Subject: folding camera quadcopter with screen remote

Hello,

We make toys for several retail brands, with our own moulding, metal pressing and board lines. We want a foldable mini FPV quadcopter for beginners. It is sold with a hand-held remote that shows the live picture on its own screen, so no phone is needed. We plan 300,000 sets a year. A set should cost us no more than 11 US dollars before packing. Our toolroom is cheapest with tools that simply open and close.

The aircraft must fold by hand to within 140 x 100 x 60 mm, and stay open in flight. The remote may be up to 160 x 90 x 60 mm over everything. Together they should weigh no more than 260 g.

It flies on one 3.7 V lithium battery, which the user swaps without tools. It may draw 17 W in hover, and must fly for 0.12 hours, about 7 minutes. There is no payload beyond its cameras. The pilot must be able to turn the forward view from level to straight down in flight. The aircraft should hold its place over the floor by itself.

Beginners land hard: allow 4 N upward on one front foot. The rotors will hit furniture, so the blades must give way, and a user must be able to replace them with a small screwdriver. All motors must stop when the link is lost, when a rotor is blocked, or when the pilot orders it.

Both units charge at 5 V through micro USB, and the remote records to a microSD card. The radio works at 2.4 GHz and should reach 100 m in the open. Use is indoors, or outdoors in dry, calm weather, at 0 to 40 °C.

Please send us a design that we can tool.

Regards,
Product manager

# The design

**1. Loads: hovering and landing on one foot**

I budget 230 g for the pair: 100 g for the aircraft and 130 g for the remote. Small parts tend to add up, so I size the lift for 120 g. Each rotor then carries 0.12 x 9.81 / 4 = 0.29 N. The other case is 4 N under one front foot, 78 mm from the arm's hinge: 4 x 78.5 = 314 N mm.

**2. Large rotors in a pocket-sized pack**

The 17 W limit asks for large, slow rotors. At 106 mm diameter the ideal hover power is about 1.1 W each. It goes as one over the diameter, so small direct-driven rotors of half the size would need twice that. I expect 2.8 mN m at 6,700 rpm, which is 2.0 W a rotor. Through gears of 85 % that is 9.2 W for all four. Small brushed motors and their wiring return an estimated 62 %, so they draw 14.8 W. The electronics' 0.6 A adds 2.2 W, which leads to 17 W.

A rigid rotor of that size, folded along the body, would make the pack about 194 mm long. So each blade turns freely on a 2 mm pin, 6 mm from the shaft. Spin pulls it straight and a knock folds it. One screw releases both blades.

The blade's eye is a closed ring, dropped over the pin from above. An open hook would carry an estimated 12 MPa in hover and 19 at full speed, and once worn it could throw its blade at someone. In the ring two sides of 1.8 x 2.8 mm share the pull of about 9 N at full speed: 0.9 MPa on average, and an estimated 4 at the edge of the hole.

**3. Arms on two levels**

Arms that fold side by side at one height would widen the pack by at least two arms, from 86 to 107 mm, which is over the limit. I put the front arms 21 mm above the rear ones. A rear arm with its rotor is 20.8 mm high above its underside, so it folds beneath the front arm. The price is an order: rear arms fold first and open last, because the front legs pass where they stand.

Diagonal rotors turn alike, so one arm serves front left and rear right, and its mirror image serves the other two. Only the pod covers differ: the front ones carry legs. Two fins of the tail cover are the rear feet.

**4. A motor that lies down**

An upright 8 x 16 mm motor with 4 mm of shaft and two walls needs 22.2 mm. The rear pods' roofs stand only 22.5 mm above the floor, so the motors there would take the landings. Laid along the arm, the motor fits a pod 17 mm high. A 10-tooth PA6 pinion of module 0.3 drives a 48-tooth acetal crown wheel.

- Needed from the motor in hover: 2.8 / (4.8 x 0.85) = 0.69 mN m. It is rated for about 0.7, with 1.2 at full throttle. At 120 g the front ones need 6 % more, 0.73, which is over the rating.
- The 1.5 mm stainless shaft runs in two bronze bushes, 9.5 mm apart between centres. Its collar takes the thrust on the upper one.
- Six holes above and six below each motor let heat out. The gears run dry.

Brushless motors would last longer, but each needs a three-phase driver. One MOSFET per brushed motor suits the price.

**5. A hinge that passes the wires**

Loose metal pins would add parts and block the wires. Instead the arm's root is trapped between two shells. A 3.5 mm peg carries it below, and a hollow 6 mm trunnion above, through which the motor's leads leave.

- The bearings' middles are 7.2 mm apart, so a landing gives 314 / 7.2 = 44 N on each.
- The peg, loaded 1.55 mm above its root, sees 44 x 1.55 / 4.2 = 16 MPa. The arm's neck sees about 18 MPa without its cover. ABS yields near 40 MPa.
- An acetal spring's nose holds the arm open and folded. Its 5 N preload on a 60° notch flank, 5.2 mm from the axis, gives 5 x 1.73 x 5.2 = 45 mN m. The rotor's reaction is 4.9 mN m at full throttle.
- An O-ring of 1.2 mm cord, squeezed into 0.9 mm, takes up the play.

**6. A camera that survives a push**

The camera turns 90° on two ears of the belly. A 6 mm gear motor gives 8 mN m. The camera's weight needs about 0.3 mN m (6 g, 5 mm off the axis), and the ribbon a little more. A finger or an end stop could strip the gears, so the shaft drives through a silicone sleeve that should slip at about 10 mN m. The pilot sets the angle by the picture, so there is no encoder. The ribbon hangs in a loop that pays out as the camera tilts.

**7. Battery in the middle, boards above and below**

The 650 mAh cell sits in a closed cartridge with its charger. The cartridge slides out at the tail after a moulded latch is pressed. The flight board lies above it, fed by two sprung contacts. The video board lies below, close to both cameras. The downward camera and a barometer hold the aircraft's place.

A shunt shows a blocked rotor, and the controller then shuts all four motor switches. It does the same when the link is lost or the stop key is pressed. The aircraft's power key also pulls the controller's reset, so it works even if the firmware hangs.

**8. A remote with one board**

The board carries the sticks, 15 key switches, radio, card and charging socket. The 2.4 inch panel shows its picture through an opening of 50 x 38 mm. Both aerials lie in the back shell, clear of the panel.

**Making, at 300,000 sets a year**

- Shells, arms, covers, hubs, keys: moulded ABS, 1.1 mm walls in the aircraft's shells and 1.5 mm in the remote's. Edges where mould halves shut on each other lean about 3°. Only the battery case needs slides, two of them, for the gap over its latch.
- Visor and light window: moulded blue PC. Blades: PP, which takes knocks.
- Crown wheels, hub drivers, detent springs: moulded acetal. Pinions: PA6.
- Tilt clutch: moulded silicone.
- Rotor shafts: cold headed, with rolled knurls. Contacts: stamped phosphor bronze, gold plated.
- Screen window, foams, motor pads: die cut.
- Bought: motors, bushes, O-rings, cameras, cells, panel, sticks, switches, sockets, aerials, LEDs and 52 self-tapping screws.
- Circuit boards: four, of FR4, populated on the customer's own board lines.

**Assembly and service**

1. Load and test the boards.
2. Press pinions and crown wheels to their stops. Build each arm on its back: bush, motor, shaft, leads, covers.
3. Screw the flight board to the chassis. Seat the rear arms and close the tail cover.
4. Grease the ear's bore for the clutch, build the camera, fill the belly tray and screw it on.
5. Seat the front arms, solder the motor leads, fit the visor and close the canopy.
6. Fit hubs, blades and caps, then slide in the battery.
7. Build the remote face down. Pair, calibrate and test.

With the battery out, a driver reaches the canopy's rear screws through the tail cover.

**Check against the brief**

- Folded size: met, 125 x 86 x 51 of 140 x 100 x 60 mm, with the blades laid back.
- Remote: met, 139 x 80 x 49 of 160 x 90 x 60 mm, over the sticks.
- Mass: 230 g budgeted, 250 g if the aircraft reaches 120 g. To be weighed.
- Hover power and time: 17 / 3.7 = 4.6 A, and 85 % of 650 mAh lasts 0.12 h. Estimated without margin, to be tested; a shortfall calls for a lighter aircraft or a larger cell.
- Landing at 4 N: by calculation 16 MPa in the peg and 18 in the arm's neck, of 40. The peg's sharp root isn't counted, and needs a radius. Peg and shells round the hinge are to be tested.
- Folding by hand, staying open: 45 against 4.9 mN m by calculation. Feel, wear and the spring's creep to be tested.
- View from level to straight down: 90° between the stops as drawn. The drive's pull against the ribbon is to be tested.
- Blades that give way, one screw to replace: met, each swings 104° either way under a cap with one screw.
- Battery swap without tools: drawn so, with an estimated 4 N on the latch. Its feel and fatigue are to be tested. 5 V micro USB: met, a socket on each unit.
- Live picture, recording to microSD, holding place, motor stops, 100 m reach at 2.4 GHz, 0 to 40 °C: to be tested.
- Price: not costed. Parts and labour must be added up against 11 US dollars before tooling. Brushed motors, shared arms and mostly slide-free tools serve it.

Trade-offs, and what stays open before release:

- Thrust is estimated at only 1.3 times the weight at 3.7 V, and 1.6 on a full cell. Control on a low cell is to be flown, and weight cut if it fails.
- The centre of mass lies about 4 mm forward, so the front rotors work harder. At 120 g, mass must move aft or stronger motors be chosen.
- Blades are wearing parts. An eye torn by many knocks could still throw its blade at someone, so before release knocked blades must hold at full speed in a spin test at 40 °C. This hazard is unsolved until then; if an eye tears, its ring must be thicker.
- The clutch's slip torque depends on its grease, so it must be measured at 0 and 40 °C. The gears bear about 20 mN m.

design.py (build123d, millimetres) builds the pieces and their assembly, and ends with product, the parts list, where each made piece names the folder of its shop programs. Its other words: bodies: what moves as one, the first standing still; joins: how the copies of a body hold; joints: a tree, each at 0 in the pose drawn; stops: copies that meet at the end of a range; couples: gears, screws, belts and cables; cables: drawn only; order: each copy with the way it comes from, and how far; show: about six seconds of the product at work; stands: false if it is held, hung or bolted down; bends: pressed aside as the other moves; limbs: a latch, tab or flap that bends as part of its piece; yearly: how many are made in a year; spec: the ratings, loads, sizes and flows of such a product; drives: what moves each axis; tools: tool points with their payload; balances: it walks, flies, swims or balances; tolerances: datums, sizes and fits that matter, by piece. Part 1 of 3:

FILE: design.py
"""Folding camera quadcopter with its screen remote."""

import math
from functools import cache

from build123d import *


# ---- Body, drawn with the nose toward -y and the feet on z = 0
WALL = 1.1
DRAFT = 1.5
CORNER_R, RIB_R = WALL / 2, 0.3  # inside, where two walls meet, and at the roots of ribs and bosses
SHUT_OFF = 3  # the lean of an edge along which the mould's halves shut on each other
SEAM = 39.5  # canopy on the chin
RIM = 32.8  # canopy's skirt on the deck
DECK, DECK_TOP = 31, 32.1
LOW = 18.5  # chassis on the belly tray and the tail cover
NOSE, NOSE_R = -70, 52
CHANNEL, RIDGE = 9.7, 12.3  # half widths of the channel along the canopy
HEAD = [  # y, half width, channel floor, ridge above it, rise of the brow, chin, cheek
    (-71, 19.7, 42.6, 1.6, 2.6, 37.7, 34.9),
    (-63, 22.6, 44.9, 1.4, 1.4, 34.9, 33.2),
    (-55, 24.7, 46.8, 1.3, 0.4, 32.8, 31.9),
    (-47, 26.0, 48.3, 1.2, -0.1, 31.4, 31.1),
    (-39, 26.7, 49.3, 1.2, -0.4, 30.8, 30.8),
    (-31, 27.0, 49.8, 1.2, -0.5, 30.8, 30.8),
    (-23, 27.0, 49.8, 1.2, -0.5, 30.8, 30.8),
    (-15, 26.8, 49.4, 1.2, -0.5, 30.8, 30.8),
    (-7, 26.5, 48.7, 1.2, -0.4, 30.8, 30.8),
    (1, 26.2, 47.9, 1.2, -0.3, 30.8, 30.8),
    (9, 25.9, 47.0, 1.2, -0.2, 30.8, 30.8),
    (17, 25.6, 46.1, 1.2, -0.2, 30.8, 30.8),
    (25, 25.3, 45.2, 1.2, -0.2, 30.8, 30.8),
    (33, 25.0, 44.2, 1.2, -0.2, 30.8, 30.8),
    (41, 24.7, 43.1, 1.2, -0.2, 30.8, 30.8),
]
WAIST = [(32, -80), (32, -28.7), (19.3, -14), (19.3, 2), (18.4, 18), (17.1, 33), (15.7, 41)]
CHEEK_EDGE = [(23.5, -41), (23.1, -36), (23.1, -17)]  # under the front arms the cheek ends blunt, not in a feather edge
FLANK_LEAN, TAIL_LEAN = 2.5, 20
BELLY_FRONT, BELLY_REAR, TAIL = -40.5, 8.5, 40.5
HULL = [(15.5, BELLY_FRONT, 2), (16.3, 11), (26.5, 23), (26.5, 33), (16, TAIL)]
LUG_TOP, LUG_FALL = (17, 23, 29.8), (0.33, 0.07)  # a point of the rear lugs' roof, and its fall outward and rearward
BELLY_FLOOR, TAIL_FLOOR = 6.4, 8.3
BUTTON_Y, BUTTON_D, BUTTON_TOP, BUTTON_SEAT = -14, 9.2, 49.5, 46.8
BUTTON_FLANGE = BUTTON_SEAT - 0.3  # free of its seat, so that the switch is never held down
ARROW_Y, ARROW_Z, ARROW_TILT = 9, 47, -6.4
ARROW = [(0, -12), (3.7, -8), (2.2, -8), (2.2, 8), (3.7, 8), (0, 12)]
VENT_Y, VENT_X, VENT_LONG, VENT_DEEP = (-3, 6.5, 16), 14, 5.5, 1.6
EYE_X, EYE_Z, EYE_Y = 16, 40.2, -63.2
VISOR_SET, VISOR_THICK, VISOR_RIB_X = 0.2, 1.2, 6
FOOT_X, FOOT_Y = 11.5, 30
FLOW_Y = -25
BRIDGE_BEAD_D, CHIN_HOLE = 6.6, (-57, 3)  # the bead in the middle of the nose; y and size of the vent under it
DECK_WAY, DECK_WAY_Y = (8, 4.2), -34.4  # passes the link's JST SH plug, 7 x 2.8
GATE_RELIEF = (7, 5, 0.6)  # x, width and depth of the pocket under the canopy's gate
VISOR_GATE_POCKET = (20.5, -64.1, 2, 1.2)  # x, y, diameter, and depth in each shell
TRAY_GATE_NOTCH = (4, 1.2)  # width and depth
BELLY_RAIL, TAIL_RAIL = (11.8, [(-33.5, 3)]), (10.8, [(9, 15), (22.2, 40)])  # inner face and runs of the rails under the battery

# ---- Screws, 1.4 self-tapping, with the face on which each pair of shells meets
PILOT, CLEAR, WELL_D, BOSS_D, TOWER_D, SEAT, DRIVER_WAY = 1.1, 1.6, 3.1, 3.3, 5.2, 1.2, 3.4
CANOPY_SCREWS = [(18.8, -56.5, 37.5), (18.4, -41.5, 37.5), (8.2, 33, 35.5)]
TAIL_SCREWS = [(15.6, 15.3, LOW - 0.8), (15.6, 37.2, LOW - 0.8)]
BELLY_NOSE_SCREW, BELLY_REAR_SCREW = (8, -36.6, LOW - 0.8), (11.5, 5, 14)

# ---- Arms. Each lies along x from its hinge, with z = 0 on its underside.
HINGE_X, FRONT_Y, REAR_Y = 20.5, -28, 29
FRONT_Z, REAR_Z = 30.3, 9.3
SPLAY, FOLD = 30, 120
REACH, CRANK = 72.5, 6.5
ARM_W, ARM_H, ARM_WALL = 10.5, 11.7, 1.1
NECK_LOW, NECK_TOP, RAMP = 2.7, 9, (19.5, 23)
KNEE_OUT, KNEE_IN = 11, 16
ROOT_R = 5.2
NECK_WALL = 1.5
TRUNNION_D, TRUNNION_H, WIRE_HOLE, PIVOT_D, HINGE_PLAY = 6, 4, 3.6, 3.5, 0.2
PIVOT_H, PIVOT_BOSS_D = 3.1, 7.1  # the lower bearing, a boss of the cover that fills the arm's root
FRONT_GAP, REAR_GAP = 235, 180  # heading of the wires' gap in a +x socket; at the front it lies square to a landing's load
RING_CORD, RING_GAP = 1.2, 0.9  # the O-ring that presses the root on its pad
DETENT_R, DETENT_DEEP, DETENT_PRESS, DETENT_LEG, DETENT_THICK = 0.9, 0.45, 0.35, 9.3, 1.4
DETENT_Z, DETENT_PEG_X, DETENT_PEG_D, DETENT_FLANGE = (3.9, 8.7), 9, 1.8, (12, 4.2, 1.2)
ARM_SCREW_X, ARM_SCREW_Z, COVER_END = 38, 2.6, 49.3
NECK_SCREW_X, NECK_SCREW_Z = 16.5, 5
POD_R, POD_TOP, POD_SPLIT = 9.5, 13.2, 3.4
CUP_R, CUP_LOW, CUP_TOP = 10.6, -2, 5.4
CUP_NOTCH = (5, 1.6)  # width and depth, in the cup's rim
ARM_GATE_POCKET = (3, 0.5)  # width and depth, inside the cup under its notch
POD_SCREW = (-10.6, 6.7)
COOL_X, COOL_PITCH, COOL_D = -16.6, (4.6, 5.2), 2.2
LEG_TOP, LEG_FOOT = (3, 9.6, 12), (4, 7.4, 6.5)  # inner face, outer face, width

# ---- Rotor drive, about the rotor shaft
MOTOR_D, MOTOR_LONG, MOTOR_FACE, MOTOR_Z, MOTOR_SHAFT_D = 8, 16, -9.5, 5.85, 1  # 816 coreless can
SADDLES = (-14.3, -24.3)
MOTOR_PAD, MOTOR_PAD_X, MOTOR_PAD_R = (4, 3, 1), -16, 0.5  # squeezed by a quarter
MODULE, PINION_TEETH, CROWN_TEETH, SHIFT, BACKLASH = 0.3, 10, 48, 0.3, 0.12
MOTOR_SHAFT_OUT, PINION_X, PINION_LONG = 4, -9.1, 4.3
PINION_PRESS = 0.05  # on the motor's smooth shaft
CROWN_R, CROWN_LOW = (7.1, 8.1), 2.9
SHAFT_D, SHAFT_Z, SHAFT_POINT = 1.5, (-1.5, 14.1), 0.15
SPIGOT_D, SPIGOT_Z = 1.4, 11.2  # over its knurl, which passes through the upper bush
SHAFT_COLLAR_D, SHAFT_COLLAR_H, KNURL_PRESS = 2.4, 0.6, 0.04  # the press stretches the acetal hubs by under 3 %
BORE_BAND, SPIGOT_BAND = (-0.035, 0.03), (0, 0.03)  # limits of the pressed bores in pinion, crown wheel and driver, and of the spigot's knurl
BUSH_D, BUSH_LONG, BUSH_Z = 4, 2, (-0.5, 9)  # ISO 2795 bush 1.5 x 4 x 2
BUSH_SEAT_D, END_FLOAT = BUSH_D - 0.06, (0.05, 0.1)  # under and over the upper bush, with the driver home on the shaft's end
DRIVER_Z, DRIVER_NOSE_D, HEX_AF = (12.4, 14, 18), 2.8, 3.5
BAR_Z, BAR_W, HUB_TOP = (15.2, 16.4), 7.6, 18.2
CAP_Z, CAP_SEAT = (19.4, 20.8), 19.2
PIN_X, PIN_D, BLADE_SWING = 6, 2, 104
EYE_R, BLADE_Z, EYE_THICK, TONGUE_X = 2.9, 17.9, 2.8, 11
BLADE = [  # distance from the pivot, chord, pitch, thickness at the edges and in the middle, camber
    (4.2, 5.4, 0, 2.4, 2.7, 0), (8, 9.6, 14, 1.1, 1.6, 0.3), (12, 13, 20, 0.7, 1.1, 0.7),
    (24, 11.3, 21, 0.7, 1.0, 0.8), (36, 9.5, 19, 0.7, 0.9, 0.7), (47.5, 7.6, 16, 0.7, 0.85, 0.55),
]
ROTOR_HEADING = (-55, 50, -15, 15)

# ---- Camera, about its tilt axis, looking to -y
TILT_Y, TILT_RANGE = -50, 90
CAMERA_W, CAMERA_H, CAMERA_FRONT, CAMERA_BACK = 19.6, 13.6, -12, 5.7
DRUM_D, DRUM_X, JOURNAL_D = 11, 12, 5
EAR_X, EAR_D, KNOB_X, KNOB_D = (12.2, 14), 9.6, 15.3, 7.6
EAR_NECK, EAR_HEAD, EAR_END = 6, 8, 14
STOP_R, STOP_W, STOP_X = 3.6, 1.4, 10.9  # the quarter that is cut from each drum, for the lug on its ear
CAMERA_SCREW, CAMERA_SINK, RIBBON_WAY = (7.1, 4.4), 0.4, 10
GEARMOTOR_D, GEARMOTOR_X, TILT_SHAFT_D, TILT_FLAT = 6, (-10.2, 10.8), 2, 0.5
CLUTCH_D, CLUTCH_X, CLUTCH_PRESS = 3.2, (11, 13.8), 0.2  # the ear's bore, and the flat that carries the sleeve which slips in it
CLUTCH_LONG = 2.2  # the free sleeve, which grows along the flat when it is squeezed
LEAD_WAY = (1.4, 4.4, 0.8)  # width, height and room behind the cap, for the tilt motor's leads
LENS_D, LENS_LONG, SENSOR_W, SENSOR_THICK = 6, 2.6, 8, 2.2

# ---- Battery and boards
PACK_W, PACK_Y, PACK_Z, PACK_WALL = 27.4, (-34, 45.5), (18.6, 30.8), 1.1
END_CAP_W, END_CAP_Y, NAIL_LIP, PACK_LEAD = 30.6, 41.3, 2.6, 1
CELL, CELL_Y = (24, 42, 8), 14.5  # 0.5 free on each side
LATCH_W, LATCH_Y, LATCH_Z, LATCH_LIFT, LATCH_POST = 9, (24.4, 43.7), (9.8, 11.2), 7, 3.4
HOOK_Y, HOOK_Z, BRIDGE_Y, PAD_Y, PAD_Z = (30.3, 35.5), 8.45, (35.8, 37.3), 37.8, 7.2
BULKHEAD = (PAD_Y - 1.4, PAD_Y - 0.4)  # behind the cell
BOARD_THICK = 0.8
PACK_BOARD, PACK_BOARD_Y, PACK_USB_X, PACK_USB_Y = (24, 17), -24.3, 10.15, -22
FLIGHT_BOARD, FLIGHT_Z = [(11.9, -28.5, 1.5), (11.9, -25.5, 1), (12.5, -24, 1), (12.5, 30, 1.5)], 35
FLIGHT_SCREWS = [(9.9, -26.3), (-9.9, -26.3), (-9.5, -9), (9.5, 18)]  # the front pair takes the push of the contacts
FLIGHT_RESTS = [(9.5, -9), (-9.5, 18)]
BAROMETER, FOAM, FOAM_R = (-8.2, 11.2), (5, 5, 10), 0.5
CAMERA_FOAM = (7, 7, 2.5)  # squeezed to 1.8
VIDEO_BOARD, VIDEO_Y, VIDEO_Z = (23, 34), -15.5, 11.5
VIDEO_SCREWS, VIDEO_RESTS = [(-8.8, -29.5), (8.8, -29.5)], [(-9.6, -1), (9.6, -1)]
CONTACT_X, CONTACT_Y, CONTACT_W, CONTACT_T, CONTACT_TAIL = 6, -14.2, 3, 0.3, 1.2
CONTACT_LEGS, CONTACT_BENDS, CONTACT_R = (1.3, 4, 8.4, 1.4), (90, -38, 68), 1.2  # tail, foot, leaf and tip
CONTACT_SLOT, CONTACT_NOTCH = (-31.3, -21.5), 1  # in the deck, and in the nose of the battery
SWITCH_W, SWITCH_H, PLUNGER_D, PLUNGER_TOP, SIDE_PLUNGER_TOP, STROKE = 4.5, 3, 2.5, 7, 3.8, 0.25
USB, USB_LAND = (7.5, 5, 2.6), 0.85  # micro USB B socket, and how far its lands' origin lies behind its middle
AERIAL, AERIAL_Z = (15, 6, 0.3), 13
PACK_POSTS, PACK_LAND_Y, PACK_LAMP = [(10, -30.4), (4.5, -16.9)], -28.2, (5.5, -27.5)
PACK_RIBS, PACK_RIB_D, PACK_BOARD_PLAY = (-29.5, -17.1), 1, 0.1  # on each side of the board

# ---- Where the leads meet the boards
MOTOR_PADS = [(10.8, -22.3), (10.8, -20.3)], [(10.8, 28.3), (10.8, 26.3)]  # plus and switched side, at the front and at the rear
LINK_PLUG, EYE_PLUG, AERIAL_PAD = (0, -20.3), (9, -6), (5, 28.3)
EYE_PINS = (-2, -1, 1, 2)  # a JST SH plug of five ways with the middle one empty; the link's has four
LINK_PADS, TILT_PADS = [(9.6, -26.4 + 1.6 * k) for k in range(4)], [(-9.6, -24.4), (-9.6, -26.4)]  # beside the front ribbon's lane
FRONT_RIBBON, FLOW_RIBBON, WIFI_MODULE = (0, -22.8), (0, -6), (0, -8.5)
RIBBON_MOUTH, WIFI_PLUG = 4.4, (-5.35, 5.25, 2.2)  # from the origin of a ribbon's socket, and of a module
CELL_PADS = [(-1.7, -18), (1.7, -18), (-4.7, -19.4)]  # plus, minus, thermistor
R_RIBBON, R_CELL_PADS, R_AERIAL_PAD, R_WIFI_MODULE = (17, 11.5), [(22, -10 + 2.5 * k) for k in range(3)], (27, 33), (0, 13)
R_RIBBON_WAY, R_AERIAL_WAY, R_AERIAL = (29.5, 11.5, 8), (0, 25.5, 3.5), (-14, 27)

HOVER, REMOTE_AT, REMOTE_TILT = 109, (22, -88, 32), (29, -14, 9)

# ---- Remote, drawn lying on its back, with the screen toward +y
R_WALL, R_FACE, R_SEAM, R_HOLLOW = 1.5, 33, 22, 3
R_PLAN = [(69.5, -39.7, 14), (68.3, 24, 8), (26, 37, 8)]
R_EDGE, R_BACK_EDGE, R_DRAFT = 3.5, 6, 2
TOWER, TOWER_EDGE = [(39.5, 10, 5), (39.5, 38, 6)], 3
GUARD = [(36.5, 26, 1), (41, 26, 1), (41, 40, 6.5), (27.5, 40, 1), (27.5, 35.8, 1), (36.5, 35.8, 2.3)]
GUARD_Z = (13, 35)
SCREEN_Y, BEZEL, WINDOW, PICTURE, BEZEL_H = 11.5, (69, 48.5), (63, 43, 1), (50, 38), 1.5
WINDOW_R = 3
PANEL, PANEL_X = (60.3, 42.7, 2.4), 2.7  # 2.4 inch panel, with its driver's ledge and its ribbon at +x
GROOVE = (33.6, -16, 0.7, 0.4)  # half width, top, width, depth
STICK_X, STICK_Y, STICK_Z, STICK_TILT = 50.5, 9, 28.2, 25
DOME_R, COLLAR_R, COLLAR_H, STEM_D, THUMB_R, THUMB_Z = 13.5, 15.2, 2.5, 6, 8.7, 17.6
LEVER_D, LEVER_FLAT, LEVER_TOP, LEVER_PRESS = 4, 3, 12.5, 0.1
STICK_LEG, SIDE_LEG, LEG_W, LEG_LONG, LEG_HOLE = 5.8, (1.7, 1.5), 0.8, 2.6, 1.4  # the soldered legs of the sticks' frames and the side switches' brackets
OVAL_KEY, OVAL_KEYS = (9, 5.6, 2.4), [(53.5, -12.5), (42.2, -12.5), (42.2, -21.5)]
ROUND_KEY, ROUND_AT = (7.6, 7.6, 3.8), (55, -24.5)
SQUARE_KEY, KEY_PITCH, KEY_ROW = (7.4, 6.6, 2.2), 11.25, -21.5
KEY_PROUD, KEY_PLAY, KEY_FLANGE, RING_H = 1.3, 0.2, 0.7, 1
KEY_FREE = 0.2  # between flange and case, so that no switch is held down
SHOULDER_KEY, SHOULDER_X = (18, 6, 1.5), 50
LAMPS = [(18 + 3 * k, -28.5) for k in range(4)]
R_BOARD_TOP, R_BOARD_THICK = 20, 1.6
R_BOARD = [(37, -31.5, 1), (41, -28, 1), (63, -28, 4), (63, 22, 1), (33, 31.2, 1), (29.4, 36.75, 1)]
R_BOARD_SCREWS, R_CASE_SCREWS = [(32, -24), (59.5, -5.5), (37, -2)], [(47, -32), (36.5, 22)]
R_PILOT, R_CLEAR, R_BOSS_D, R_WELL_D = 1.75, 2.4, 4.6, 4.6
R_CELL, R_CELL_Y, R_RIBS = (48, 30, 6), -8, (-22, 0, 22)
R_TOP_RESTS, R_SIDE_REST_Y = (-9, 9), 18
BUZZER = (-28, 13)
CARD_X, CARD_Y, CARD_SLOT, CARD_SCOOP = -17.6, 27.9, 11.6, (9, 6.4)  # for a microSD card, 11 wide
R_USB_SET = 0.6  # the socket's mouth behind the case's face


# ---- Outlines and plain solids


def tan(degrees):
    return math.tan(math.radians(degrees))


def polar(r, degrees):
    return r * math.cos(math.radians(degrees)), r * math.sin(math.radians(degrees))


def both(half):
    """An outline from its half on +x."""
    return [*half, *((-p[0], *p[1:]) for p in reversed(half) if p[0])]


def pairs(places):
    return [(side * p[0], *p[1:]) for p in places for side in (1, -1)]


def oblong(x0, x1, y0, y1, r=0):
    return [(x1, y0, r), (x1, y1, r), (x0, y1, r), (x0, y0, r)]


def centred(w, h, r=0, x=0, y=0):
    return oblong(x - w / 2, x + w / 2, y - h / 2, y + h / 2, r)


def inset(points, by):
    """The anticlockwise outline moved inward; by is one distance, or one for the side that leaves each corner."""
    by = by if isinstance(by, list) else [by] * len(points)
    moved = []
    for k, p in enumerate(points):
        before, here, after = (Vector(q[0], q[1]) for q in (points[k - 1], p, points[(k + 1) % len(points)]))
        a, b = (here - before).normalized(), (after - here).normalized()
        turn = a.cross(b).Z
        corner = here + (b * by[k - 1] - a * by[k]) / turn
        r = max(p[2] - math.copysign(1, turn) * by[k], 0.15) if len(p) > 2 and p[2] else 0
        moved.append((corner.X, corner.Y, r))
    return moved


def outline(points, z=0):
    """A closed wire through corners (x, y) or (x, y, radius)."""
    corners = []
    for k, p in enumerate(points):
        before, here, after = (Vector(q[0], q[1], z) for q in (points[k - 1], p, points[(k + 1) % len(points)]))
        if len(p) < 3 or not p[2]:
            corners.append((here, None, here))
            continue
        a, b = (before - here).normalized(), (after - here).normalized()
        half = math.radians(a.get_angle(b)) / 2
        leg = p[2] / math.tan(half)
        corners.append((here + a * leg, here + (a + b).normalized() * (p[2] / math.sin(half) - p[2]), here + b * leg))
    edges = []
    for (start, middle, end), following in zip(corners, corners[1:] + corners[:1]):
        if middle is not None:
            edges.append(Edge.make_three_point_arc(start, middle, end))
        if (following[0] - end).length > 1e-6:
            edges.append(Edge.make_line(end, following[0]))
    return Wire(edges)


def prism(points, z0, z1, draft=0, at=None):
    """The outline drawn from z0 to z1, narrowing that way by its draft; it has its own size at z0, or at the height given."""
    if not draft:
        return Solid.extrude(Face(outline(points, z0)), (0, 0, z1 - z0))
    drafts = draft if isinstance(draft, list) else [draft] * len(points)
    way, at = math.copysign(1, z1 - z0), z0 if at is None else at
    return Solid.make_loft([outline(inset(points, [(z - at) * way * tan(d) for d in drafts]), z) for z in (z0, z1)], ruled=True)


def block(x0, x1, y0, y1, z0, z1, draft=0):
    """A box or rib; with draft it has these sizes at its free end z1."""
    return prism(oblong(*sorted((x0, x1)), *sorted((y0, y1))), z0, z1, draft, z1)


def post(x, y, z0, z1, d, draft=0.6):
    """A round boss or core pin that stands on z0 and is d across at its free end z1."""
    plane = Plane((x, y, z0), x_dir=(1, 0, 0), z_dir=(0, 0, z1 - z0))
    if not draft:
        return Solid.make_cylinder(d / 2, abs(z1 - z0), plane)
    return Solid.make_cone(d / 2 + abs(z1 - z0) * tan(draft), d / 2, abs(z1 - z0), plane)


def rod(start, end, d):
    way = Vector(end) - Vector(start)
    return Solid.make_cylinder(d / 2, way.length, Plane(start, z_dir=way))


def across(profile, y0, y1):
    """A profile of (x, z) drawn from y0 to y1."""
    return prism(profile, -y0, -y1).moved(Plane.XZ.location)


def along(profile, x0, x1):
    """A profile of (y, z) drawn from x0 to x1."""
    return prism(profile, x0, x1).moved(Plane.YZ.location)


def twins(*solids):
    """Each solid and its mirror image on the other flank."""
    return [s for solid in solids for s in (solid, solid.mirror(Plane.YZ))]


def one(shapes):
    """The solid that a boolean leaves."""
    solids = [s for shape in (shapes if isinstance(shapes, list) else [shapes]) for s in shape.solids()]
    return solids[0] if len(solids) == 1 else Compound(solids)


def sharp_edges(shape, hollow=True):
    """The inside corners of a piece or, with hollow=False, those that a room leaves in it."""
    sides = {}
    for face in shape.faces():
        for edge in face.edges():
            sides.setdefault(edge, []).append((face, edge))
    found = ShapeList()
    for (first, edge), (second, _) in (pair for pair in sides.values() if len(pair) == 2):
        a, b = first.normal_at(edge @ 0.5), second.normal_at(edge @ 0.5)
        if 45 < a.get_angle(b) < 120 and (a.cross(edge % 0.5).dot(b) > 0) == hollow:
            found.append(edge)
    return found


def level(edges, z, within=0.05):
    return edges.filter_by(lambda edge: abs((edge @ 0.5).Z - z) < within)


def rounded(room, where, r=CORNER_R):
    """The room with its corners rounded, as far as their middles lie where this says."""
    return one(room.fillet(r, sharp_edges(room, False).filter_by(lambda edge: where(edge @ 0.5))))


def tower(x, y, floor, face, pilot=True):
    """A screw tower up to the face where the shells meet; its collar takes the other shell's boss."""
    return post(x, y, floor, face + 0.7 * pilot, TOWER_D)


def tower_holes(x, y, floor, face, pilot=True):
    holes = [post(x, y, floor - 1, face - SEAT, WELL_D), post(x, y, floor, face + 1, CLEAR, 0)]
    return holes + [post(x, y, face + 1, face, BOSS_D + 0.15, 5)] * pilot


def pilot_hole(x, y, mouth, end, d=PILOT):
    """The hole for a self-tapping screw, with its lead-in."""
    lead = math.copysign(0.3, end - mouth)
    return [post(x, y, mouth, end, d - 0.05, 0.7), post(x, y, mouth, mouth + lead, d, 35)]


def tangent_point(point, side):
    """Where a line from the point touches the arm's round root."""
    x, y = point
    return polar(ROOT_R, math.degrees(math.atan2(y, x) + side * math.acos(ROOT_R / math.hypot(x, y))))


KNEES = (KNEE_OUT, CRANK + ARM_W / 2), (KNEE_IN, CRANK - ARM_W / 2)
ARMS = [  # name, hand (+1 is cranked to its left), hinge, heading
    ("front left", -1, (HINGE_X, FRONT_Y, FRONT_Z), -SPLAY),
    ("front right", 1, (-HINGE_X, FRONT_Y, FRONT_Z), 180 + SPLAY),
    ("rear left", 1, (HINGE_X, REAR_Y, REAR_Z), SPLAY),
    ("rear right", -1, (-HINGE_X, REAR_Y, REAR_Z), 180 - SPLAY),
]


def swing(hinge_y, way):
    """The room that an arm's neck sweeps on the +x flank, from its open stop to its folded one; way is +1 at the rear."""
    def edge(knee, side, heading):
        root = Vector(*tangent_point(knee, side))
        line = [root, root + (Vector(*knee) - root) * 1.6]
        return [(HINGE_X + q.X, hinge_y + way * q.Y) for q in (p.rotate(Axis.Z, heading) for p in line)]
    opened, folded = edge(KNEES[0], 1, SPLAY), edge(KNEES[1], -1, SPLAY - FOLD)
    return [*folded, (60, folded[1][1]), (60, opened[1][1]), *opened[::-1]][::way]


# ---- The skin of the body


def head_rows(wall):
    """The rows of the head, moved inward by a wall."""
    rows = []
    for k, row in enumerate(HEAD):
        a, b = HEAD[max(k - 1, 0)], HEAD[min(k + 1, len(HEAD) - 1)]
        y, half, floor, step, brow, chin, cheek = row
        thick = [wall * math.hypot(1, (b[i] - a[i]) / (b[0] - a[0])) for i in range(7)]
        rows.append((y, half - thick[1], floor - thick[2], step, brow * (1 - 0.1 * wall), chin + thick[5], cheek + thick[6]))
    return rows


def brow_curves(row, wall, foot):
    """The canopy's section on +x, from the flank up over the ridge into the channel, as Bezier curves."""
    y, half, floor, step, brow, *_ = row
    ridge, top = RIDGE + 0.25 * wall, floor + step - 0.08 * wall
    flank = [(half, foot), (half - 0.3, SEAM + 0.66 * (top + brow - SEAM)), (ridge + 0.62 * (half - ridge), top + brow), (ridge, top)]
    return [flank, [(ridge, top), (CHANNEL + 0.25 * wall, floor)]]


def cheek_curves(row, top):
    """The chin's section on +x, from the flank under the cheek up to the middle."""
    y, half, _, _, _, chin, cheek = row
    return [[(half, top), (half - 0.2, SEAM - 0.62 * (SEAM - cheek)), (16 + 0.66 * (half - 16), cheek), (16, cheek)],
            [(16, cheek), (11.5, cheek), (9, chin), (3, chin)]]


def section(y, curves):
    """A closed section across the body from the curves of its +x half."""
    chain = [*curves, *([(-x, z) for x, z in reversed(c)] for c in reversed(curves))]
    edges = []
    for curve, following in zip(chain, chain[1:] + chain[:1]):
        points = [(x, y, z) for x, z in curve]
        edges.append(Edge.make_bezier(*points) if len(points) > 2 else Edge.make_line(*points))
        if curve[-1] != following[0]:
            edges.append(Edge.make_line(points[-1], (following[0][0], y, following[0][1])))
    return Wire(edges)


@cache
def canopy_body(wall=0.0):
    sections = []
    for row in head_rows(wall):
        skirt = [(row[1] + 0.3, RIM - 2 - wall), (row[1], SEAM - 0.3)]
        sections.append(section(row[0], [skirt, *brow_curves(row, wall, SEAM - 0.3)]))
    leans = [FLANK_LEAN] * (len(WAIST) - 1)
    plan = prism(inset(both(WAIST), wall), RIM - 5, 60, [*leans, TAIL_LEAN, *leans, FLANK_LEAN], RIM)
    return one(Solid.make_loft(sections) & plan)


def waist(wall, z0, z1):
    """The deck's outline, with draft where it rises from the rear lugs."""
    drafts = [1 if y >= WAIST[-3][1] else 0 for _, y in WAIST[:-1]]
    return prism(inset(both(WAIST), wall), z0, z1, [*drafts, 0, *drafts[::-1], 0], RIM)


@cache
def chin_body(wall=0.0):
    sections = []
    for row in head_rows(wall):
        lip = [(row[1] + 0.05, SEAM + 2 + wall), (row[1], SEAM + 0.3)]
        sections.append(section(row[0], [lip, *cheek_curves(row, SEAM + 0.3)]))
    return one(Solid.make_loft(sections) & waist(wall, 20, 50))


def nose_round(back=0.0):
    return post(0, NOSE + NOSE_R, 25, 55, 2 * (NOSE_R - back), 0)


def before_nose():
    return one(block(-40, 40, -85, -55, 26, 54) - nose_round())


def above_chassis():
    """All that lies above the chin's rim, the front arms' slots and the deck."""
    *_, far, root = swing(FRONT_Y, -1)[::-1]
    step = both([(far[0], far[1]), (70, far[1]), (70, 80)])
    step[:1], step[-1:] = [root, far], [(-far[0], far[1]), (-root[0], root[1])]
    return [block(-70, 70, -110, 80, SEAM, 80), prism(step, RIM, SEAM + 1, -SHUT_OFF)]


def over_lug(wall=0.0):
    """What lies over the roof of the +x lug, outside the waist."""
    roof = Plane(Vector(LUG_TOP), x_dir=(1, 0, -LUG_FALL[0]), z_dir=(*LUG_FALL, 1)).offset(-wall)
    return one(block(-8, 25, -14, 25, 0, 20).moved(roof.location) - waist(wall, 10, 60))


def hull(wall, top, bottom, y0=None, y1=None):
    """The lower body with its rear lugs, or the part of it behind y0 or before y1."""
    (x0, front, r), (x1, rear), *lugs = HULL
    half = HULL
    if y0 or y1:
        x = x0 + (x1 - x0) * ((y0 or y1) - front) / (rear - front)
        half = [(x, y0), (x1, rear), *lugs] if y0 else [HULL[0], (x, y1)]
    return prism(inset(both(half), wall), top, bottom, DRAFT, LOW)


def socket_face(arm_z):
    return arm_z + NECK_TOP + RING_GAP


def socket_ring(x, y, root, face, gap):
    """The socket of an arm's trunnion, and its bore with the gap through which the wires leave."""
    bore = [post(x, y, face, root, TRUNNION_D + 2 * HINGE_PLAY - 0.2), post(x, y, face, face + 0.3, TRUNNION_D + 0.25, 25),
            prism(centred(5, 2.8, 0, 2.5), face - 0.1, root, 1).moved(Pos(x, y) * Rot(0, 0, gap if x > 0 else 180 - gap))]
    return one(post(x, y, root, face, TRUNNION_D + 2.4).cut(*bore))


def hinge_pad(x, y, floor, arm_z):
    """The pad and pivot on which an arm's root turns."""
    face, top = arm_z + NECK_LOW, arm_z + NECK_LOW + PIVOT_H
    return [post(x, y, floor, face, 6), post(x, y, face, top - 0.3, PIVOT_D, 0), post(x, y, top - 0.3, top, PIVOT_D - 0.6, 45)]


def rails(x, runs, floor):
    """The battery slides on their tops."""
    return twins(*(block(x, x + 1, y0, y1, floor - 0.2, LOW, 0.5) for y0, y1 in runs))


def bridge_bead(z0, z1):
    """The rim of the nose swells round the visor's middle."""
    return one(rod((0, NOSE - 1, EYE_Z - 0.1), (0, NOSE + 3, EYE_Z - 0.1), BRIDGE_BEAD_D) & block(-5, 5, NOSE - 2, NOSE + 4, z0, z1))


def detent_posts(hinge_y, floor, arm_z):
    """Two pegs with shoulders that carry a detent spring; the shell opposite shuts it in."""
    seat, top = (arm_z + z for z in DETENT_Z)
    return [p for x, y in pairs([(DETENT_PEG_X, hinge_y - DETENT_LEG)]) for p in (post(x, y, floor, seat, 3.4), post(x, y, seat, top - 2, DETENT_PEG_D, 0))]


def canopy_height(y):
    a, b = next((a, b) for a, b in zip(HEAD, HEAD[1:]) if a[0] <= y <= b[0])
    return a[2] + (b[2] - a[2]) * (y - a[0]) / (b[0] - a[0])


def canopy_vents():
    return twins(*(block(VENT_X, 22, y - VENT_LONG / 2, y + VENT_LONG / 2, 55, canopy_height(y) - VENT_DEEP, SHUT_OFF) for y in VENT_Y))


ARROW_PLANE = Location((0, ARROW_Y, ARROW_Z), (ARROW_TILT, 0, 0))


# ---- Body shells


def before_skirt():
    *_, stop, root = swing(FRONT_Y, -1)
    return prism(both([(70, -110), (70, stop[1]), stop, root]), RIM - 1, SEAM, SHUT_OFF, SEAM - 2)


def visor_gate_pocket(way):
    """The gate on the visor's tip lies in a pocket inside the nose, half above (+1) and half below the seam.."""
    x, y, d, deep = VISOR_GATE_POCKET
    return post(x, y, SEAM - way * 0.2, SEAM + way * deep, d, SHUT_OFF)


def make_canopy():
    core = canopy_body(WALL / 2)
    with BuildPart() as canopy:
        add(canopy_body())
        add(bridge_bead(SEAM + 2, 50))
        add(rounded(canopy_body(WALL), lambda p: p.Y > FRONT_Y and p.Z > RIM + 2), mode=Mode.SUBTRACT)
        # The skirt runs from the shoulders back; its front ends stop the folded arms.
        add(block(-40, 40, -85, 60, 20, RIM), mode=Mode.SUBTRACT)
        add(before_skirt(), mode=Mode.SUBTRACT)
        add(before_nose(), mode=Mode.SUBTRACT)
        # Screw bosses, hinge sockets, posts over the detent spring, the button's guide and the visor's stops
        inside = [post(x, y, 53, face, BOSS_D, 1.2) for x, y, face in pairs(CANOPY_SCREWS)]
        inside += [socket_ring(x, y, 53, socket_face(FRONT_Z), FRONT_GAP) for x, y in pairs([(HINGE_X, FRONT_Y)])]
        inside += [post(x, y, 53, FRONT_Z + DETENT_Z[1] + 0.1, 2.4, 1.2) for x, y in pairs([(DETENT_PEG_X + 1, FRONT_Y - DETENT_LEG)])]
        inside += [post(0, BUTTON_Y, 53, BUTTON_SEAT, BUTTON_D + 2.4)]
        inside += [one(rib & nose_round(VISOR_SET + VISOR_THICK + 0.05)) for rib in twins(block(VISOR_RIB_X - 0.5, VISOR_RIB_X + 0.5, NOSE, NOSE + 4.5, 50, SEAM + 0.8, 0.5))]
        inside += [prism(centred(11, 28, 2), 1, -WALL - 0.3).moved(ARROW_PLANE)]
        add([one(feature & core) for feature in inside])
        add([hole for x, y, face in pairs(CANOPY_SCREWS) for hole in pilot_hole(x, y, face, face + 5.5)], mode=Mode.SUBTRACT)
        add([post(0, BUTTON_Y, 44, 53, BUTTON_D + 0.4, 0), post(0, BUTTON_Y, BUTTON_SEAT, BUTTON_SEAT + 0.4, BUTTON_D + 0.4, 40)], mode=Mode.SUBTRACT)
        with BuildSketch(Plane.XY.offset(42)):
            with Locations((0, ARROW_Y)):
                add(Face(outline(inset(both(ARROW), -0.08))))
        extrude(amount=10, mode=Mode.SUBTRACT)
        add(canopy_vents(), mode=Mode.SUBTRACT)
        add(visor_gate_pocket(1), mode=Mode.SUBTRACT)
    return canopy.part


def ear_notches():
    """Where the camera's ears pass the front wall, half in the chassis and half in the tray, and its leads, in the tray alone."""
    ears = twins(block(EAR_X[0] - 0.05, EAR_X[1] + 0.05, BELLY_FRONT - 1, BELLY_FRONT + 3, LOW - EAR_NECK / 2, LOW + EAR_NECK / 2))
    heads = twins(block(EAR_X[0] - 0.05, EAR_X[1] + 0.05, BELLY_FRONT + WALL, TILT_Y + EAR_END + 0.1, LOW - EAR_HEAD / 2, LOW + EAR_HEAD / 2))
    return ears + heads + [block(-RIBBON_WAY / 2, RIBBON_WAY / 2, BELLY_FRONT - 1, BELLY_FRONT + 2, LOW - 2.8, LOW)]


def ear_seats(root):
    """The ribs whose slots take the ears' heads, and keep the ears from spreading; they run from the screw's boss to the wall."""
    return twins(block(BELLY_NOSE_SCREW[0] + 1, 15, TILT_Y + EAR_END - 1.2, TILT_Y + EAR_END, root, LOW + math.copysign(1.2, root - LOW), 0.5))


def gate_relief():
    x, wide, deep = GATE_RELIEF
    return block(x - wide / 2, x + wide / 2, TAIL - 2, TAIL + 2, RIM + 0.2, RIM - deep, 30)


def make_chassis():
    core = chin_body(0.6)
    with BuildPart() as tunnel:
        add(rounded(prism(inset(both(HULL), WALL), LOW - 1, DECK, 0.7, LOW), lambda p: p.Z > DECK - 1))
        add(twins(over_lug(WALL)), mode=Mode.SUBTRACT)
    with BuildPart() as under:
        add(hull(0, DECK + 0.6, LOW))
        add(twins(over_lug()), mode=Mode.SUBTRACT)
    with BuildPart() as chassis:
        add(chin_body())
        add(under.part)
        add(bridge_bead(30, SEAM - 1))
        add(chin_body(DECK_TOP - HEAD[-1][5]), mode=Mode.SUBTRACT)
        add(tunnel.part, mode=Mode.SUBTRACT)
        add(before_nose(), mode=Mode.SUBTRACT)
        for room in above_chassis():
            add(room, mode=Mode.SUBTRACT)
        add(twins(prism([(30, CHEEK_EDGE[0][1]), (30, CHEEK_EDGE[-1][1]), *CHEEK_EDGE[::-1]], RIM + 0.1, DECK, -DRAFT)), mode=Mode.SUBTRACT)
        # On the deck: screw towers, front pivots, detent pegs, board posts and the visor's stops
        add([one(tower(x, y, 30, face) & core) for x, y, face in pairs(CANOPY_SCREWS)])
        fillet(chassis.edges(Select.NEW).filter_by_position(Axis.Y, NOSE, FRONT_Y), RIB_R)
        stops = twins(block(VISOR_RIB_X - 0.5, VISOR_RIB_X + 0.5, NOSE, NOSE + 4.5, 33, SEAM - 0.1, 0.5))
        add([one(one(rib & nose_round(VISOR_SET + VISOR_THICK + 0.05)) & core) for rib in stops])
        add([p for x, y in pairs([(HINGE_X, FRONT_Y)]) for p in hinge_pad(x, y, DECK_TOP - 0.1, FRONT_Z)])
        add(detent_posts(FRONT_Y, DECK_TOP - 0.3, FRONT_Z))
        add([post(x, y, DECK_TOP - 0.3, FLIGHT_Z, BOSS_D) for x, y in FLIGHT_SCREWS])
        add([post(x, y, DECK_TOP - 0.3, FLIGHT_Z, 1.8) for x, y in FLIGHT_RESTS])
        # Under the deck: rear sockets, ribs over the detent spring, bosses for both covers, and the battery's guides and stops
        below = [socket_ring(x, y, 32, socket_face(REAR_Z), REAR_GAP) for x, y in pairs([(HINGE_X, REAR_Y)])]
        below += twins(block(HINGE_X + TRUNNION_D / 2 + 0.8, 26, REAR_Y - 2, REAR_Y + 2, 32, socket_face(REAR_Z), 0.5))
        below += [post(x, y, 32, face, BOSS_D - 0.1, 1.2) for x, y, face in pairs([*TAIL_SCREWS, BELLY_NOSE_SCREW])]
        below += twins(block(PACK_W / 2 + 0.3, 16.5, REAR_Y - DETENT_LEG + 1, REAR_Y - DETENT_LEG + 2.1, 32, REAR_Z + DETENT_Z[1] + 0.1, 0.7))
        below += twins(*(block(x, x + 7, y - 1.2, y + 1.2, 32, LOW, 0.7) for x, y, _ in TAIL_SCREWS))
        below += twins(*(block(PACK_W / 2 + 0.35, 17, y, y + 1, 32, LOW, 0.5) for y in (-28, -10, 6)))
        below += twins(block(BELLY_NOSE_SCREW[0] - 0.5, BELLY_NOSE_SCREW[0] + 0.5, BELLY_FRONT, PACK_Y[0] - 0.1, 32, LOW + 1, 0.5)) + ear_seats(32)
        within = one(hull(WALL / 2, DECK + 0.4, LOW - 2).cut(*twins(over_lug(WALL / 2))))
        add([one(feature & within) for feature in below])
        add(block(-PACK_W / 2 - 0.2, PACK_W / 2 + 0.2, BELLY_REAR, 50, LOW - 1, DECK, 0.7), mode=Mode.SUBTRACT)
        add([hole for x, y, face in pairs(CANOPY_SCREWS) for hole in tower_holes(x, y, 30, face)], mode=Mode.SUBTRACT)
        add([hole for x, y, face in pairs([*TAIL_SCREWS, BELLY_NOSE_SCREW]) for hole in pilot_hole(x, y, face, face + 5.5)], mode=Mode.SUBTRACT)
        add([hole for x, y in FLIGHT_SCREWS for hole in pilot_hole(x, y, FLIGHT_Z, DECK - 0.5)], mode=Mode.SUBTRACT)
        # Ways through the deck for the battery contacts and the wires
        with BuildSketch(Plane.XY.offset(DECK - 0.1)):
            with Locations(pairs([(CONTACT_X, sum(CONTACT_SLOT) / 2)])):
                Rectangle(CONTACT_W + 1, CONTACT_SLOT[1] - CONTACT_SLOT[0])
            with Locations(pairs([(PACK_W / 2 + 0.6, REAR_Y)])):
                RectangleRounded(3, 3.6, 0.8)
            with Locations((0, DECK_WAY_Y)):
                RectangleRounded(*DECK_WAY, 0.8)
        extrude(amount=WALL + 0.4, mode=Mode.SUBTRACT)
        add(post(0, CHIN_HOLE[0], DECK - 1, SEAM - 2, CHIN_HOLE[1], 0), mode=Mode.SUBTRACT)
        add(ear_notches(), mode=Mode.SUBTRACT)
        # The canopy's gate lies over a relief in the rim, behind the battery's lip
        add(gate_relief(), mode=Mode.SUBTRACT)
        add(visor_gate_pocket(-1), mode=Mode.SUBTRACT)
        fillet(sharp_edges(chassis.part).filter_by(lambda edge: abs((edge % 0.5).Z) > 0.95 and edge.length > 5), RIB_R)
        fillet(level(sharp_edges(chassis.part), HEAD[-1][5], 0.15).filter_by(lambda edge: edge.length > 3), CORNER_R)
    return chassis.part


def tub(wall, floor, **part):
    """A cover's tub with its chamfered bottom edge, or the room inside it."""
    body = hull(wall, LOW + wall, floor + wall, **part)
    return one(body.chamfer(0.9 - 0.55 * wall, None, body.faces().sort_by(Axis.Z)[0].edges()))


def tub_room(floor, **part):
    return rounded(hull(WALL, LOW + WALL, floor + WALL, **part), lambda p: p.Z < LOW)


def rear_slots():
    return twins(prism(swing(REAR_Y, 1), REAR_Z + NECK_LOW - HINGE_PLAY, LOW + 1, -SHUT_OFF))


def latch_gap():
    return block(-LATCH_W / 2 - 2.4, LATCH_W / 2 + 2.4, BRIDGE_Y[1] + 0.1, TAIL + 2, LOW + 1, TAIL_FLOOR - 1, SHUT_OFF)


def lug_notches():
    x, y, face = BELLY_REAR_SCREW
    return twins(block(x - 1.9, x + 1.9, y + 1, BELLY_REAR + 1, LOW + 1, face, SHUT_OFF))


def tray_gate_notch():
    wide, deep = TRAY_GATE_NOTCH
    return block(-wide / 2, wide / 2, BELLY_REAR - 1, BELLY_REAR + 2, LOW + 0.2, LOW - deep, 30)


def make_tail_cover():
    floor = TAIL_FLOOR + WALL
    with BuildPart() as cover:
        add(tub(0, TAIL_FLOOR, y0=BELLY_REAR))
        add(tub_room(TAIL_FLOOR, y0=BELLY_REAR), mode=Mode.SUBTRACT)
        add(rails(*TAIL_RAIL, floor))
        fillet(sharp_edges(cover.part), RIB_R)
        add(rear_slots(), mode=Mode.SUBTRACT)
        add([tower(x, y, floor - 0.2, face) for x, y, face in pairs(TAIL_SCREWS)])
        add([p for x, y in pairs([(HINGE_X, REAR_Y)]) for p in hinge_pad(x, y, floor - 0.2, REAR_Z)])
        add(detent_posts(REAR_Y, floor - 0.2, REAR_Z))
        fillet(level(sharp_edges(cover.part), floor).filter_by(lambda edge: edge.is_closed), RIB_R)
        # Two lugs reach forward for the belly tray's rear screws
        x, y, face = BELLY_REAR_SCREW
        add(twins(prism([(x - 1.7, y - 1.7, 1.6), (x + 1.7, y - 1.7, 1.6), (x + 1.7, BELLY_REAR + 0.8), (x - 1.7, BELLY_REAR + 0.8)], LOW, face, 0.6)))
        add([hole for x, y, face in pairs([BELLY_REAR_SCREW]) for hole in pilot_hole(x, y, face, LOW + 1)], mode=Mode.SUBTRACT)
        # Two fins are the rear feet.
        fin = [outline(oblong(FOOT_X - 1, FOOT_X + 1, FOOT_Y, FOOT_Y + 9, 0.7), TAIL_FLOOR + 0.2), outline(oblong(FOOT_X - 0.7, FOOT_X + 0.7, FOOT_Y + 4, FOOT_Y + 8.5, 0.5), 0)]
        add(twins(Solid.make_loft(fin, ruled=True)))
        fillet(level(sharp_edges(cover.part), TAIL_FLOOR), RIB_R)
        add([hole for x, y, face in pairs(TAIL_SCREWS) for hole in tower_holes(x, y, TAIL_FLOOR, face)], mode=Mode.SUBTRACT)
        # The belly tray's gate lies in a notch of the front wall, under the battery
        add(tray_gate_notch(), mode=Mode.SUBTRACT)
        # The battery's latch lies in a gap of the tail wall, and its hook drops behind the bridge.
        add(latch_gap(), mode=Mode.SUBTRACT)
        with BuildSketch(Plane.XY.offset(TAIL_FLOOR - 0.5)):
            add(Face(outline(oblong(-LATCH_W / 2 - 0.5, LATCH_W / 2 + 0.5, HOOK_Y[0] - 0.5, BRIDGE_Y[0]))))
            with Locations((0, 19.5)), GridLocations(2.4, 0, 6, 1):
                Rectangle(1.3, 15)
            # With the battery out, a driver reaches the canopy's rear screws through these holes
            with Locations(pairs([CANOPY_SCREWS[-1][:2]])):
                Circle(DRIVER_WAY / 2)
        extrude(amount=WALL + 0.7, mode=Mode.SUBTRACT)
    return cover.part


def make_belly_tray():
    floor, rear = BELLY_FLOOR + WALL, BELLY_REAR - 0.1
    within = hull(WALL / 2, LOW, floor - 0.3, y1=rear)
    with BuildPart() as tray:
        add(tub(0, BELLY_FLOOR, y1=rear))
        add(tub_room(BELLY_FLOOR, y1=rear), mode=Mode.SUBTRACT)
        # The battery's rails with their ties
        add(rails(*BELLY_RAIL, floor))
        add([one(tie & within) for y in (-31, -5) for tie in twins(block(BELLY_RAIL[0] + 0.5, 17, y, y + 1, floor - 0.2, LOW, 0.5))])
        fillet(sharp_edges(tray.part), RIB_R)
        # Towers, board posts, and seats for the camera's ears
        inside = [tower(x, y, floor - 0.2, face) for x, y, face in pairs([BELLY_NOSE_SCREW])]
        inside += [block(x - 2.5, x + 2.5, BELLY_FRONT, y, floor - 0.2, face + 0.7, 0.6) for x, y, face in pairs([BELLY_NOSE_SCREW])]
        inside += [tower(x, y, floor - 0.2, face, False) for x, y, face in pairs([BELLY_REAR_SCREW])]
        inside += [post(x, y, floor - 0.2, VIDEO_Z, BOSS_D) for x, y in VIDEO_SCREWS] + [post(x, y, floor - 0.2, VIDEO_Z, 1.8) for x, y in VIDEO_RESTS]
        add([one(feature & within) for feature in inside + ear_seats(floor - 0.2)])
        add(lug_notches(), mode=Mode.SUBTRACT)
        add([hole for x, y, face in pairs([BELLY_NOSE_SCREW]) for hole in tower_holes(x, y, BELLY_FLOOR, face)], mode=Mode.SUBTRACT)
        add([hole for x, y, face in pairs([BELLY_REAR_SCREW]) for hole in tower_holes(x, y, BELLY_FLOOR, face, False)], mode=Mode.SUBTRACT)
        add([hole for x, y in VIDEO_SCREWS for hole in pilot_hole(x, y, VIDEO_Z, BELLY_FLOOR + 0.9)], mode=Mode.SUBTRACT)
        add(ear_notches(), mode=Mode.SUBTRACT)
        # Grille and side slots
        with BuildSketch(Plane.XY.offset(BELLY_FLOOR - 0.5)):
            with Locations((0, -8)), GridLocations(2.4, 0, 6, 1):
                SlotOverall(20, 1.3, rotation=90)
            with Locations((0, -34)), GridLocations(2.4, 0, 4, 1):
                SlotOverall(4.4, 1.3, rotation=90)
            with Locations((0, -15)), GridLocations(18.4, 7, 2, 3):
                SlotOverall(4.6, 1.3, rotation=90)
            with Locations((0, -18)), GridLocations(26.9, 11, 2, 2):
                Rectangle(1.05, 5)
        extrude(amount=WALL + 0.7, mode=Mode.SUBTRACT)
        # The flow camera lies in a frame and looks through a ring.
        with BuildSketch(Plane.XY.offset(floor)):
            with Locations((0, FLOW_Y)):
                Rectangle(SENSOR_W + 2.2, SENSOR_W + 2.2)
                Rectangle(SENSOR_W + 0.2, SENSOR_W + 0.2, mode=Mode.SUBTRACT)
        extrude(amount=1.2)
        add(prism(centred(SENSOR_W + 0.2, SENSOR_W + 0.2, 0, 0, FLOW_Y), floor + 0.7, floor + 1.3, -40), mode=Mode.SUBTRACT)
        add(post(0, FLOW_Y, BELLY_FLOOR + 0.2, BELLY_FLOOR - 2, LENS_D + 2.4, 5))
        add(post(0, FLOW_Y, BELLY_FLOOR - 3, floor + 0.1, LENS_D + 0.2), mode=Mode.SUBTRACT)
    return tray.part


def visor_blank():
    """The inside of the nose, which the visor's edge follows."""
    gap = WALL + 0.1
    sections = []
    for row, low in zip(head_rows(gap), head_rows(DECK_TOP - HEAD[-1][5] + 0.1)):
        brow = brow_curves((row[0], low[1], *row[2:]), gap, SEAM)
        sections.append(section(row[0], [*(c[::-1] for c in reversed(cheek_curves(low, SEAM))), *brow]))
    return Solid.make_loft(sections)

def make_visor():
    with BuildPart() as visor:
        add(visor_blank())
        add(nose_round(VISOR_SET), mode=Mode.INTERSECT)
        add(block(-30, 30, NOSE - 2, NOSE + 15, 30, 50), mode=Mode.INTERSECT)
        add(nose_round(VISOR_SET + VISOR_THICK), mode=Mode.SUBTRACT)
        add(rod((0, NOSE - 0.2, EYE_Z - 0.1), (0, NOSE + 0.8, EYE_Z - 0.1), 2.2))
        # Each eye is a lamp in a socket of the visor.
        for x in (EYE_X, -EYE_X):
            at = Plane.XZ.offset(-EYE_Y).location * Pos(x, EYE_Z)
            add(one(post(0, 0, 8, 0, 5.2).moved(at) & nose_round(VISOR_SET + 0.5)))
            add(post(0, 0, -1, 8, 3.1, 0).moved(at), mode=Mode.SUBTRACT)
    return visor.part


def make_light_window():
    with BuildPart() as window:
        with BuildSketch(Plane.XY.offset(-6)):
            add(Face(outline(both(ARROW))))
        extrude(amount=10)
        tilt = Rot(ARROW_TILT, 0, 0)
        add(block(-9, 9, -20, 20, -WALL - 0.5, 0).moved(tilt), mode=Mode.INTERSECT)
        add(prism(centred(10, 27, 2), -WALL - 0.3, -WALL - 1.3).moved(tilt))
    return window.part


def make_power_button():
    """Its hollow stem is pressed onto the switch's plunger, and stops on a shoulder."""
    seat = FLIGHT_Z + BOARD_THICK + PLUNGER_TOP
    r, grip, mouth, ceiling = BUTTON_D / 2, PLUNGER_D / 2 - 0.025, seat - 3, BUTTON_TOP - 1.3
    stem = [(0, ceiling), (0.85, ceiling), (0.9, seat), (grip, seat), (grip, mouth + 0.3), (grip + 0.3, mouth), (2.1, mouth), (2.2, ceiling)]
    with BuildPart() as button:
        with BuildSketch(Plane.XZ):
            add(Face(outline([*stem, (r - 1.1, ceiling), (r - 1, BUTTON_FLANGE - 1), (r + 1, BUTTON_FLANGE - 1), (r + 1, BUTTON_FLANGE),
                              (r, BUTTON_FLANGE), (r - 0.03, BUTTON_TOP, 0.4), (r - 1, BUTTON_TOP), (r - 1.3, BUTTON_TOP - 0.25), (0, BUTTON_TOP - 0.25)])))
        revolve(axis=Axis.Z)
    return button.part


def make_detent_spring():
    """A U of acetal between two hinges, drawn unbent."""
    nose_x = HINGE_X - ROOT_R + DETENT_DEEP + DETENT_PRESS - DETENT_R
    leg_x, high = HINGE_X - ROOT_R - 0.3, DETENT_Z[1] - DETENT_Z[0]
    half, wide, thick = DETENT_FLANGE
    with BuildPart() as spring:
        with BuildSketch():
            add(Face(outline(both([(leg_x, -DETENT_LEG - 0.75, 2), (leg_x, 1.4), (leg_x - DETENT_THICK, 1.4), (leg_x - DETENT_THICK, -DETENT_LEG + 0.75, 0.8)]))))
            with Locations(pairs([(nose_x, 0)])):
                Circle(DETENT_R)
            with Locations(pairs([(DETENT_PEG_X, -DETENT_LEG)])):
                Circle(2)
        extrude(amount=high)
        # Each nose has a lead-in on top; a flange stiffens the back, so that only the legs bend.
        add(twins(across([(leg_x, high), (leg_x + 1.5, high - 1.5), (leg_x + 1.5, high)], -2, 2)), mode=Mode.SUBTRACT)
        add(prism(oblong(-half, half, -DETENT_LEG - wide, -DETENT_LEG, 1.5), (high - thick) / 2, (high + thick) / 2))
        with Locations(pairs([(DETENT_PEG_X, -DETENT_LEG)])):
            Hole(DETENT_PEG_D / 2 + 0.1)
    return spring.part


# ---- Arms


def arm_plan(wall=0.0, end=REACH - 6, neck=None):
    """The cranked outline of an arm; its root is a circle that both sides touch."""
    a, b = (Vector(*tangent_point(knee, side)) for knee, side in zip(KNEES, (1, -1)))
    back = -(Vector(*KNEES[0]) + Vector(*KNEES[1])).normalized() * ROOT_R
    corners = [(p + back) * (ROOT_R**2 / (ROOT_R**2 + p.dot(back))) for p in (a, b)]
    points = [KNEES[1], (end, KNEES[1][1]), (end, KNEES[0][1]), KNEES[0], *((c.X, c.Y, ROOT_R) for c in corners)]
    return inset(points, [wall] * 3 + [neck or wall] * 3)


def arm_roof(wall=0.0):
    """The side view of an arm's top."""
    return [(REACH, ARM_H - wall), (RAMP[1] + wall / 3, ARM_H - wall), (RAMP[0] + wall / 3, NECK_TOP - wall), (-10, NECK_TOP - wall)]


def arm_sole(wall=0.0):
    """The side view of an arm's underside."""
    return [(-10, NECK_LOW + wall), (RAMP[0] + wall / 3, NECK_LOW + wall), (RAMP[1] + wall / 3, wall), (REACH, wall)]


def arm_beam(wall=0.0, neck=None):
    sole = arm_sole(ARM_WALL) if not wall else [(-10, -1), (REACH, -1)]
    return one(prism(arm_plan(wall, neck=neck), -1, ARM_H + 1, 0.8, ARM_WALL) & across(sole + arm_roof(wall), -10, 20))


def motor_can(at=Location()):
    return rod((MOTOR_FACE - MOTOR_LONG - 0.03, 0, MOTOR_Z), (MOTOR_FACE, 0, MOTOR_Z), MOTOR_D - 0.02).moved(at)


def saddle(x):
    """The rib of the arm cover, under the motor's tail.."""
    return one(block(x - 0.65, x + 0.65, -3, 3, ARM_WALL - 0.2, POD_SPLIT - 0.4) - motor_can()).moved(POD)


def pod_ribs():
    return [(*polar(POD_R - 0.3, angle),) for angle in (38, -38)]


POD = Pos(REACH, CRANK)
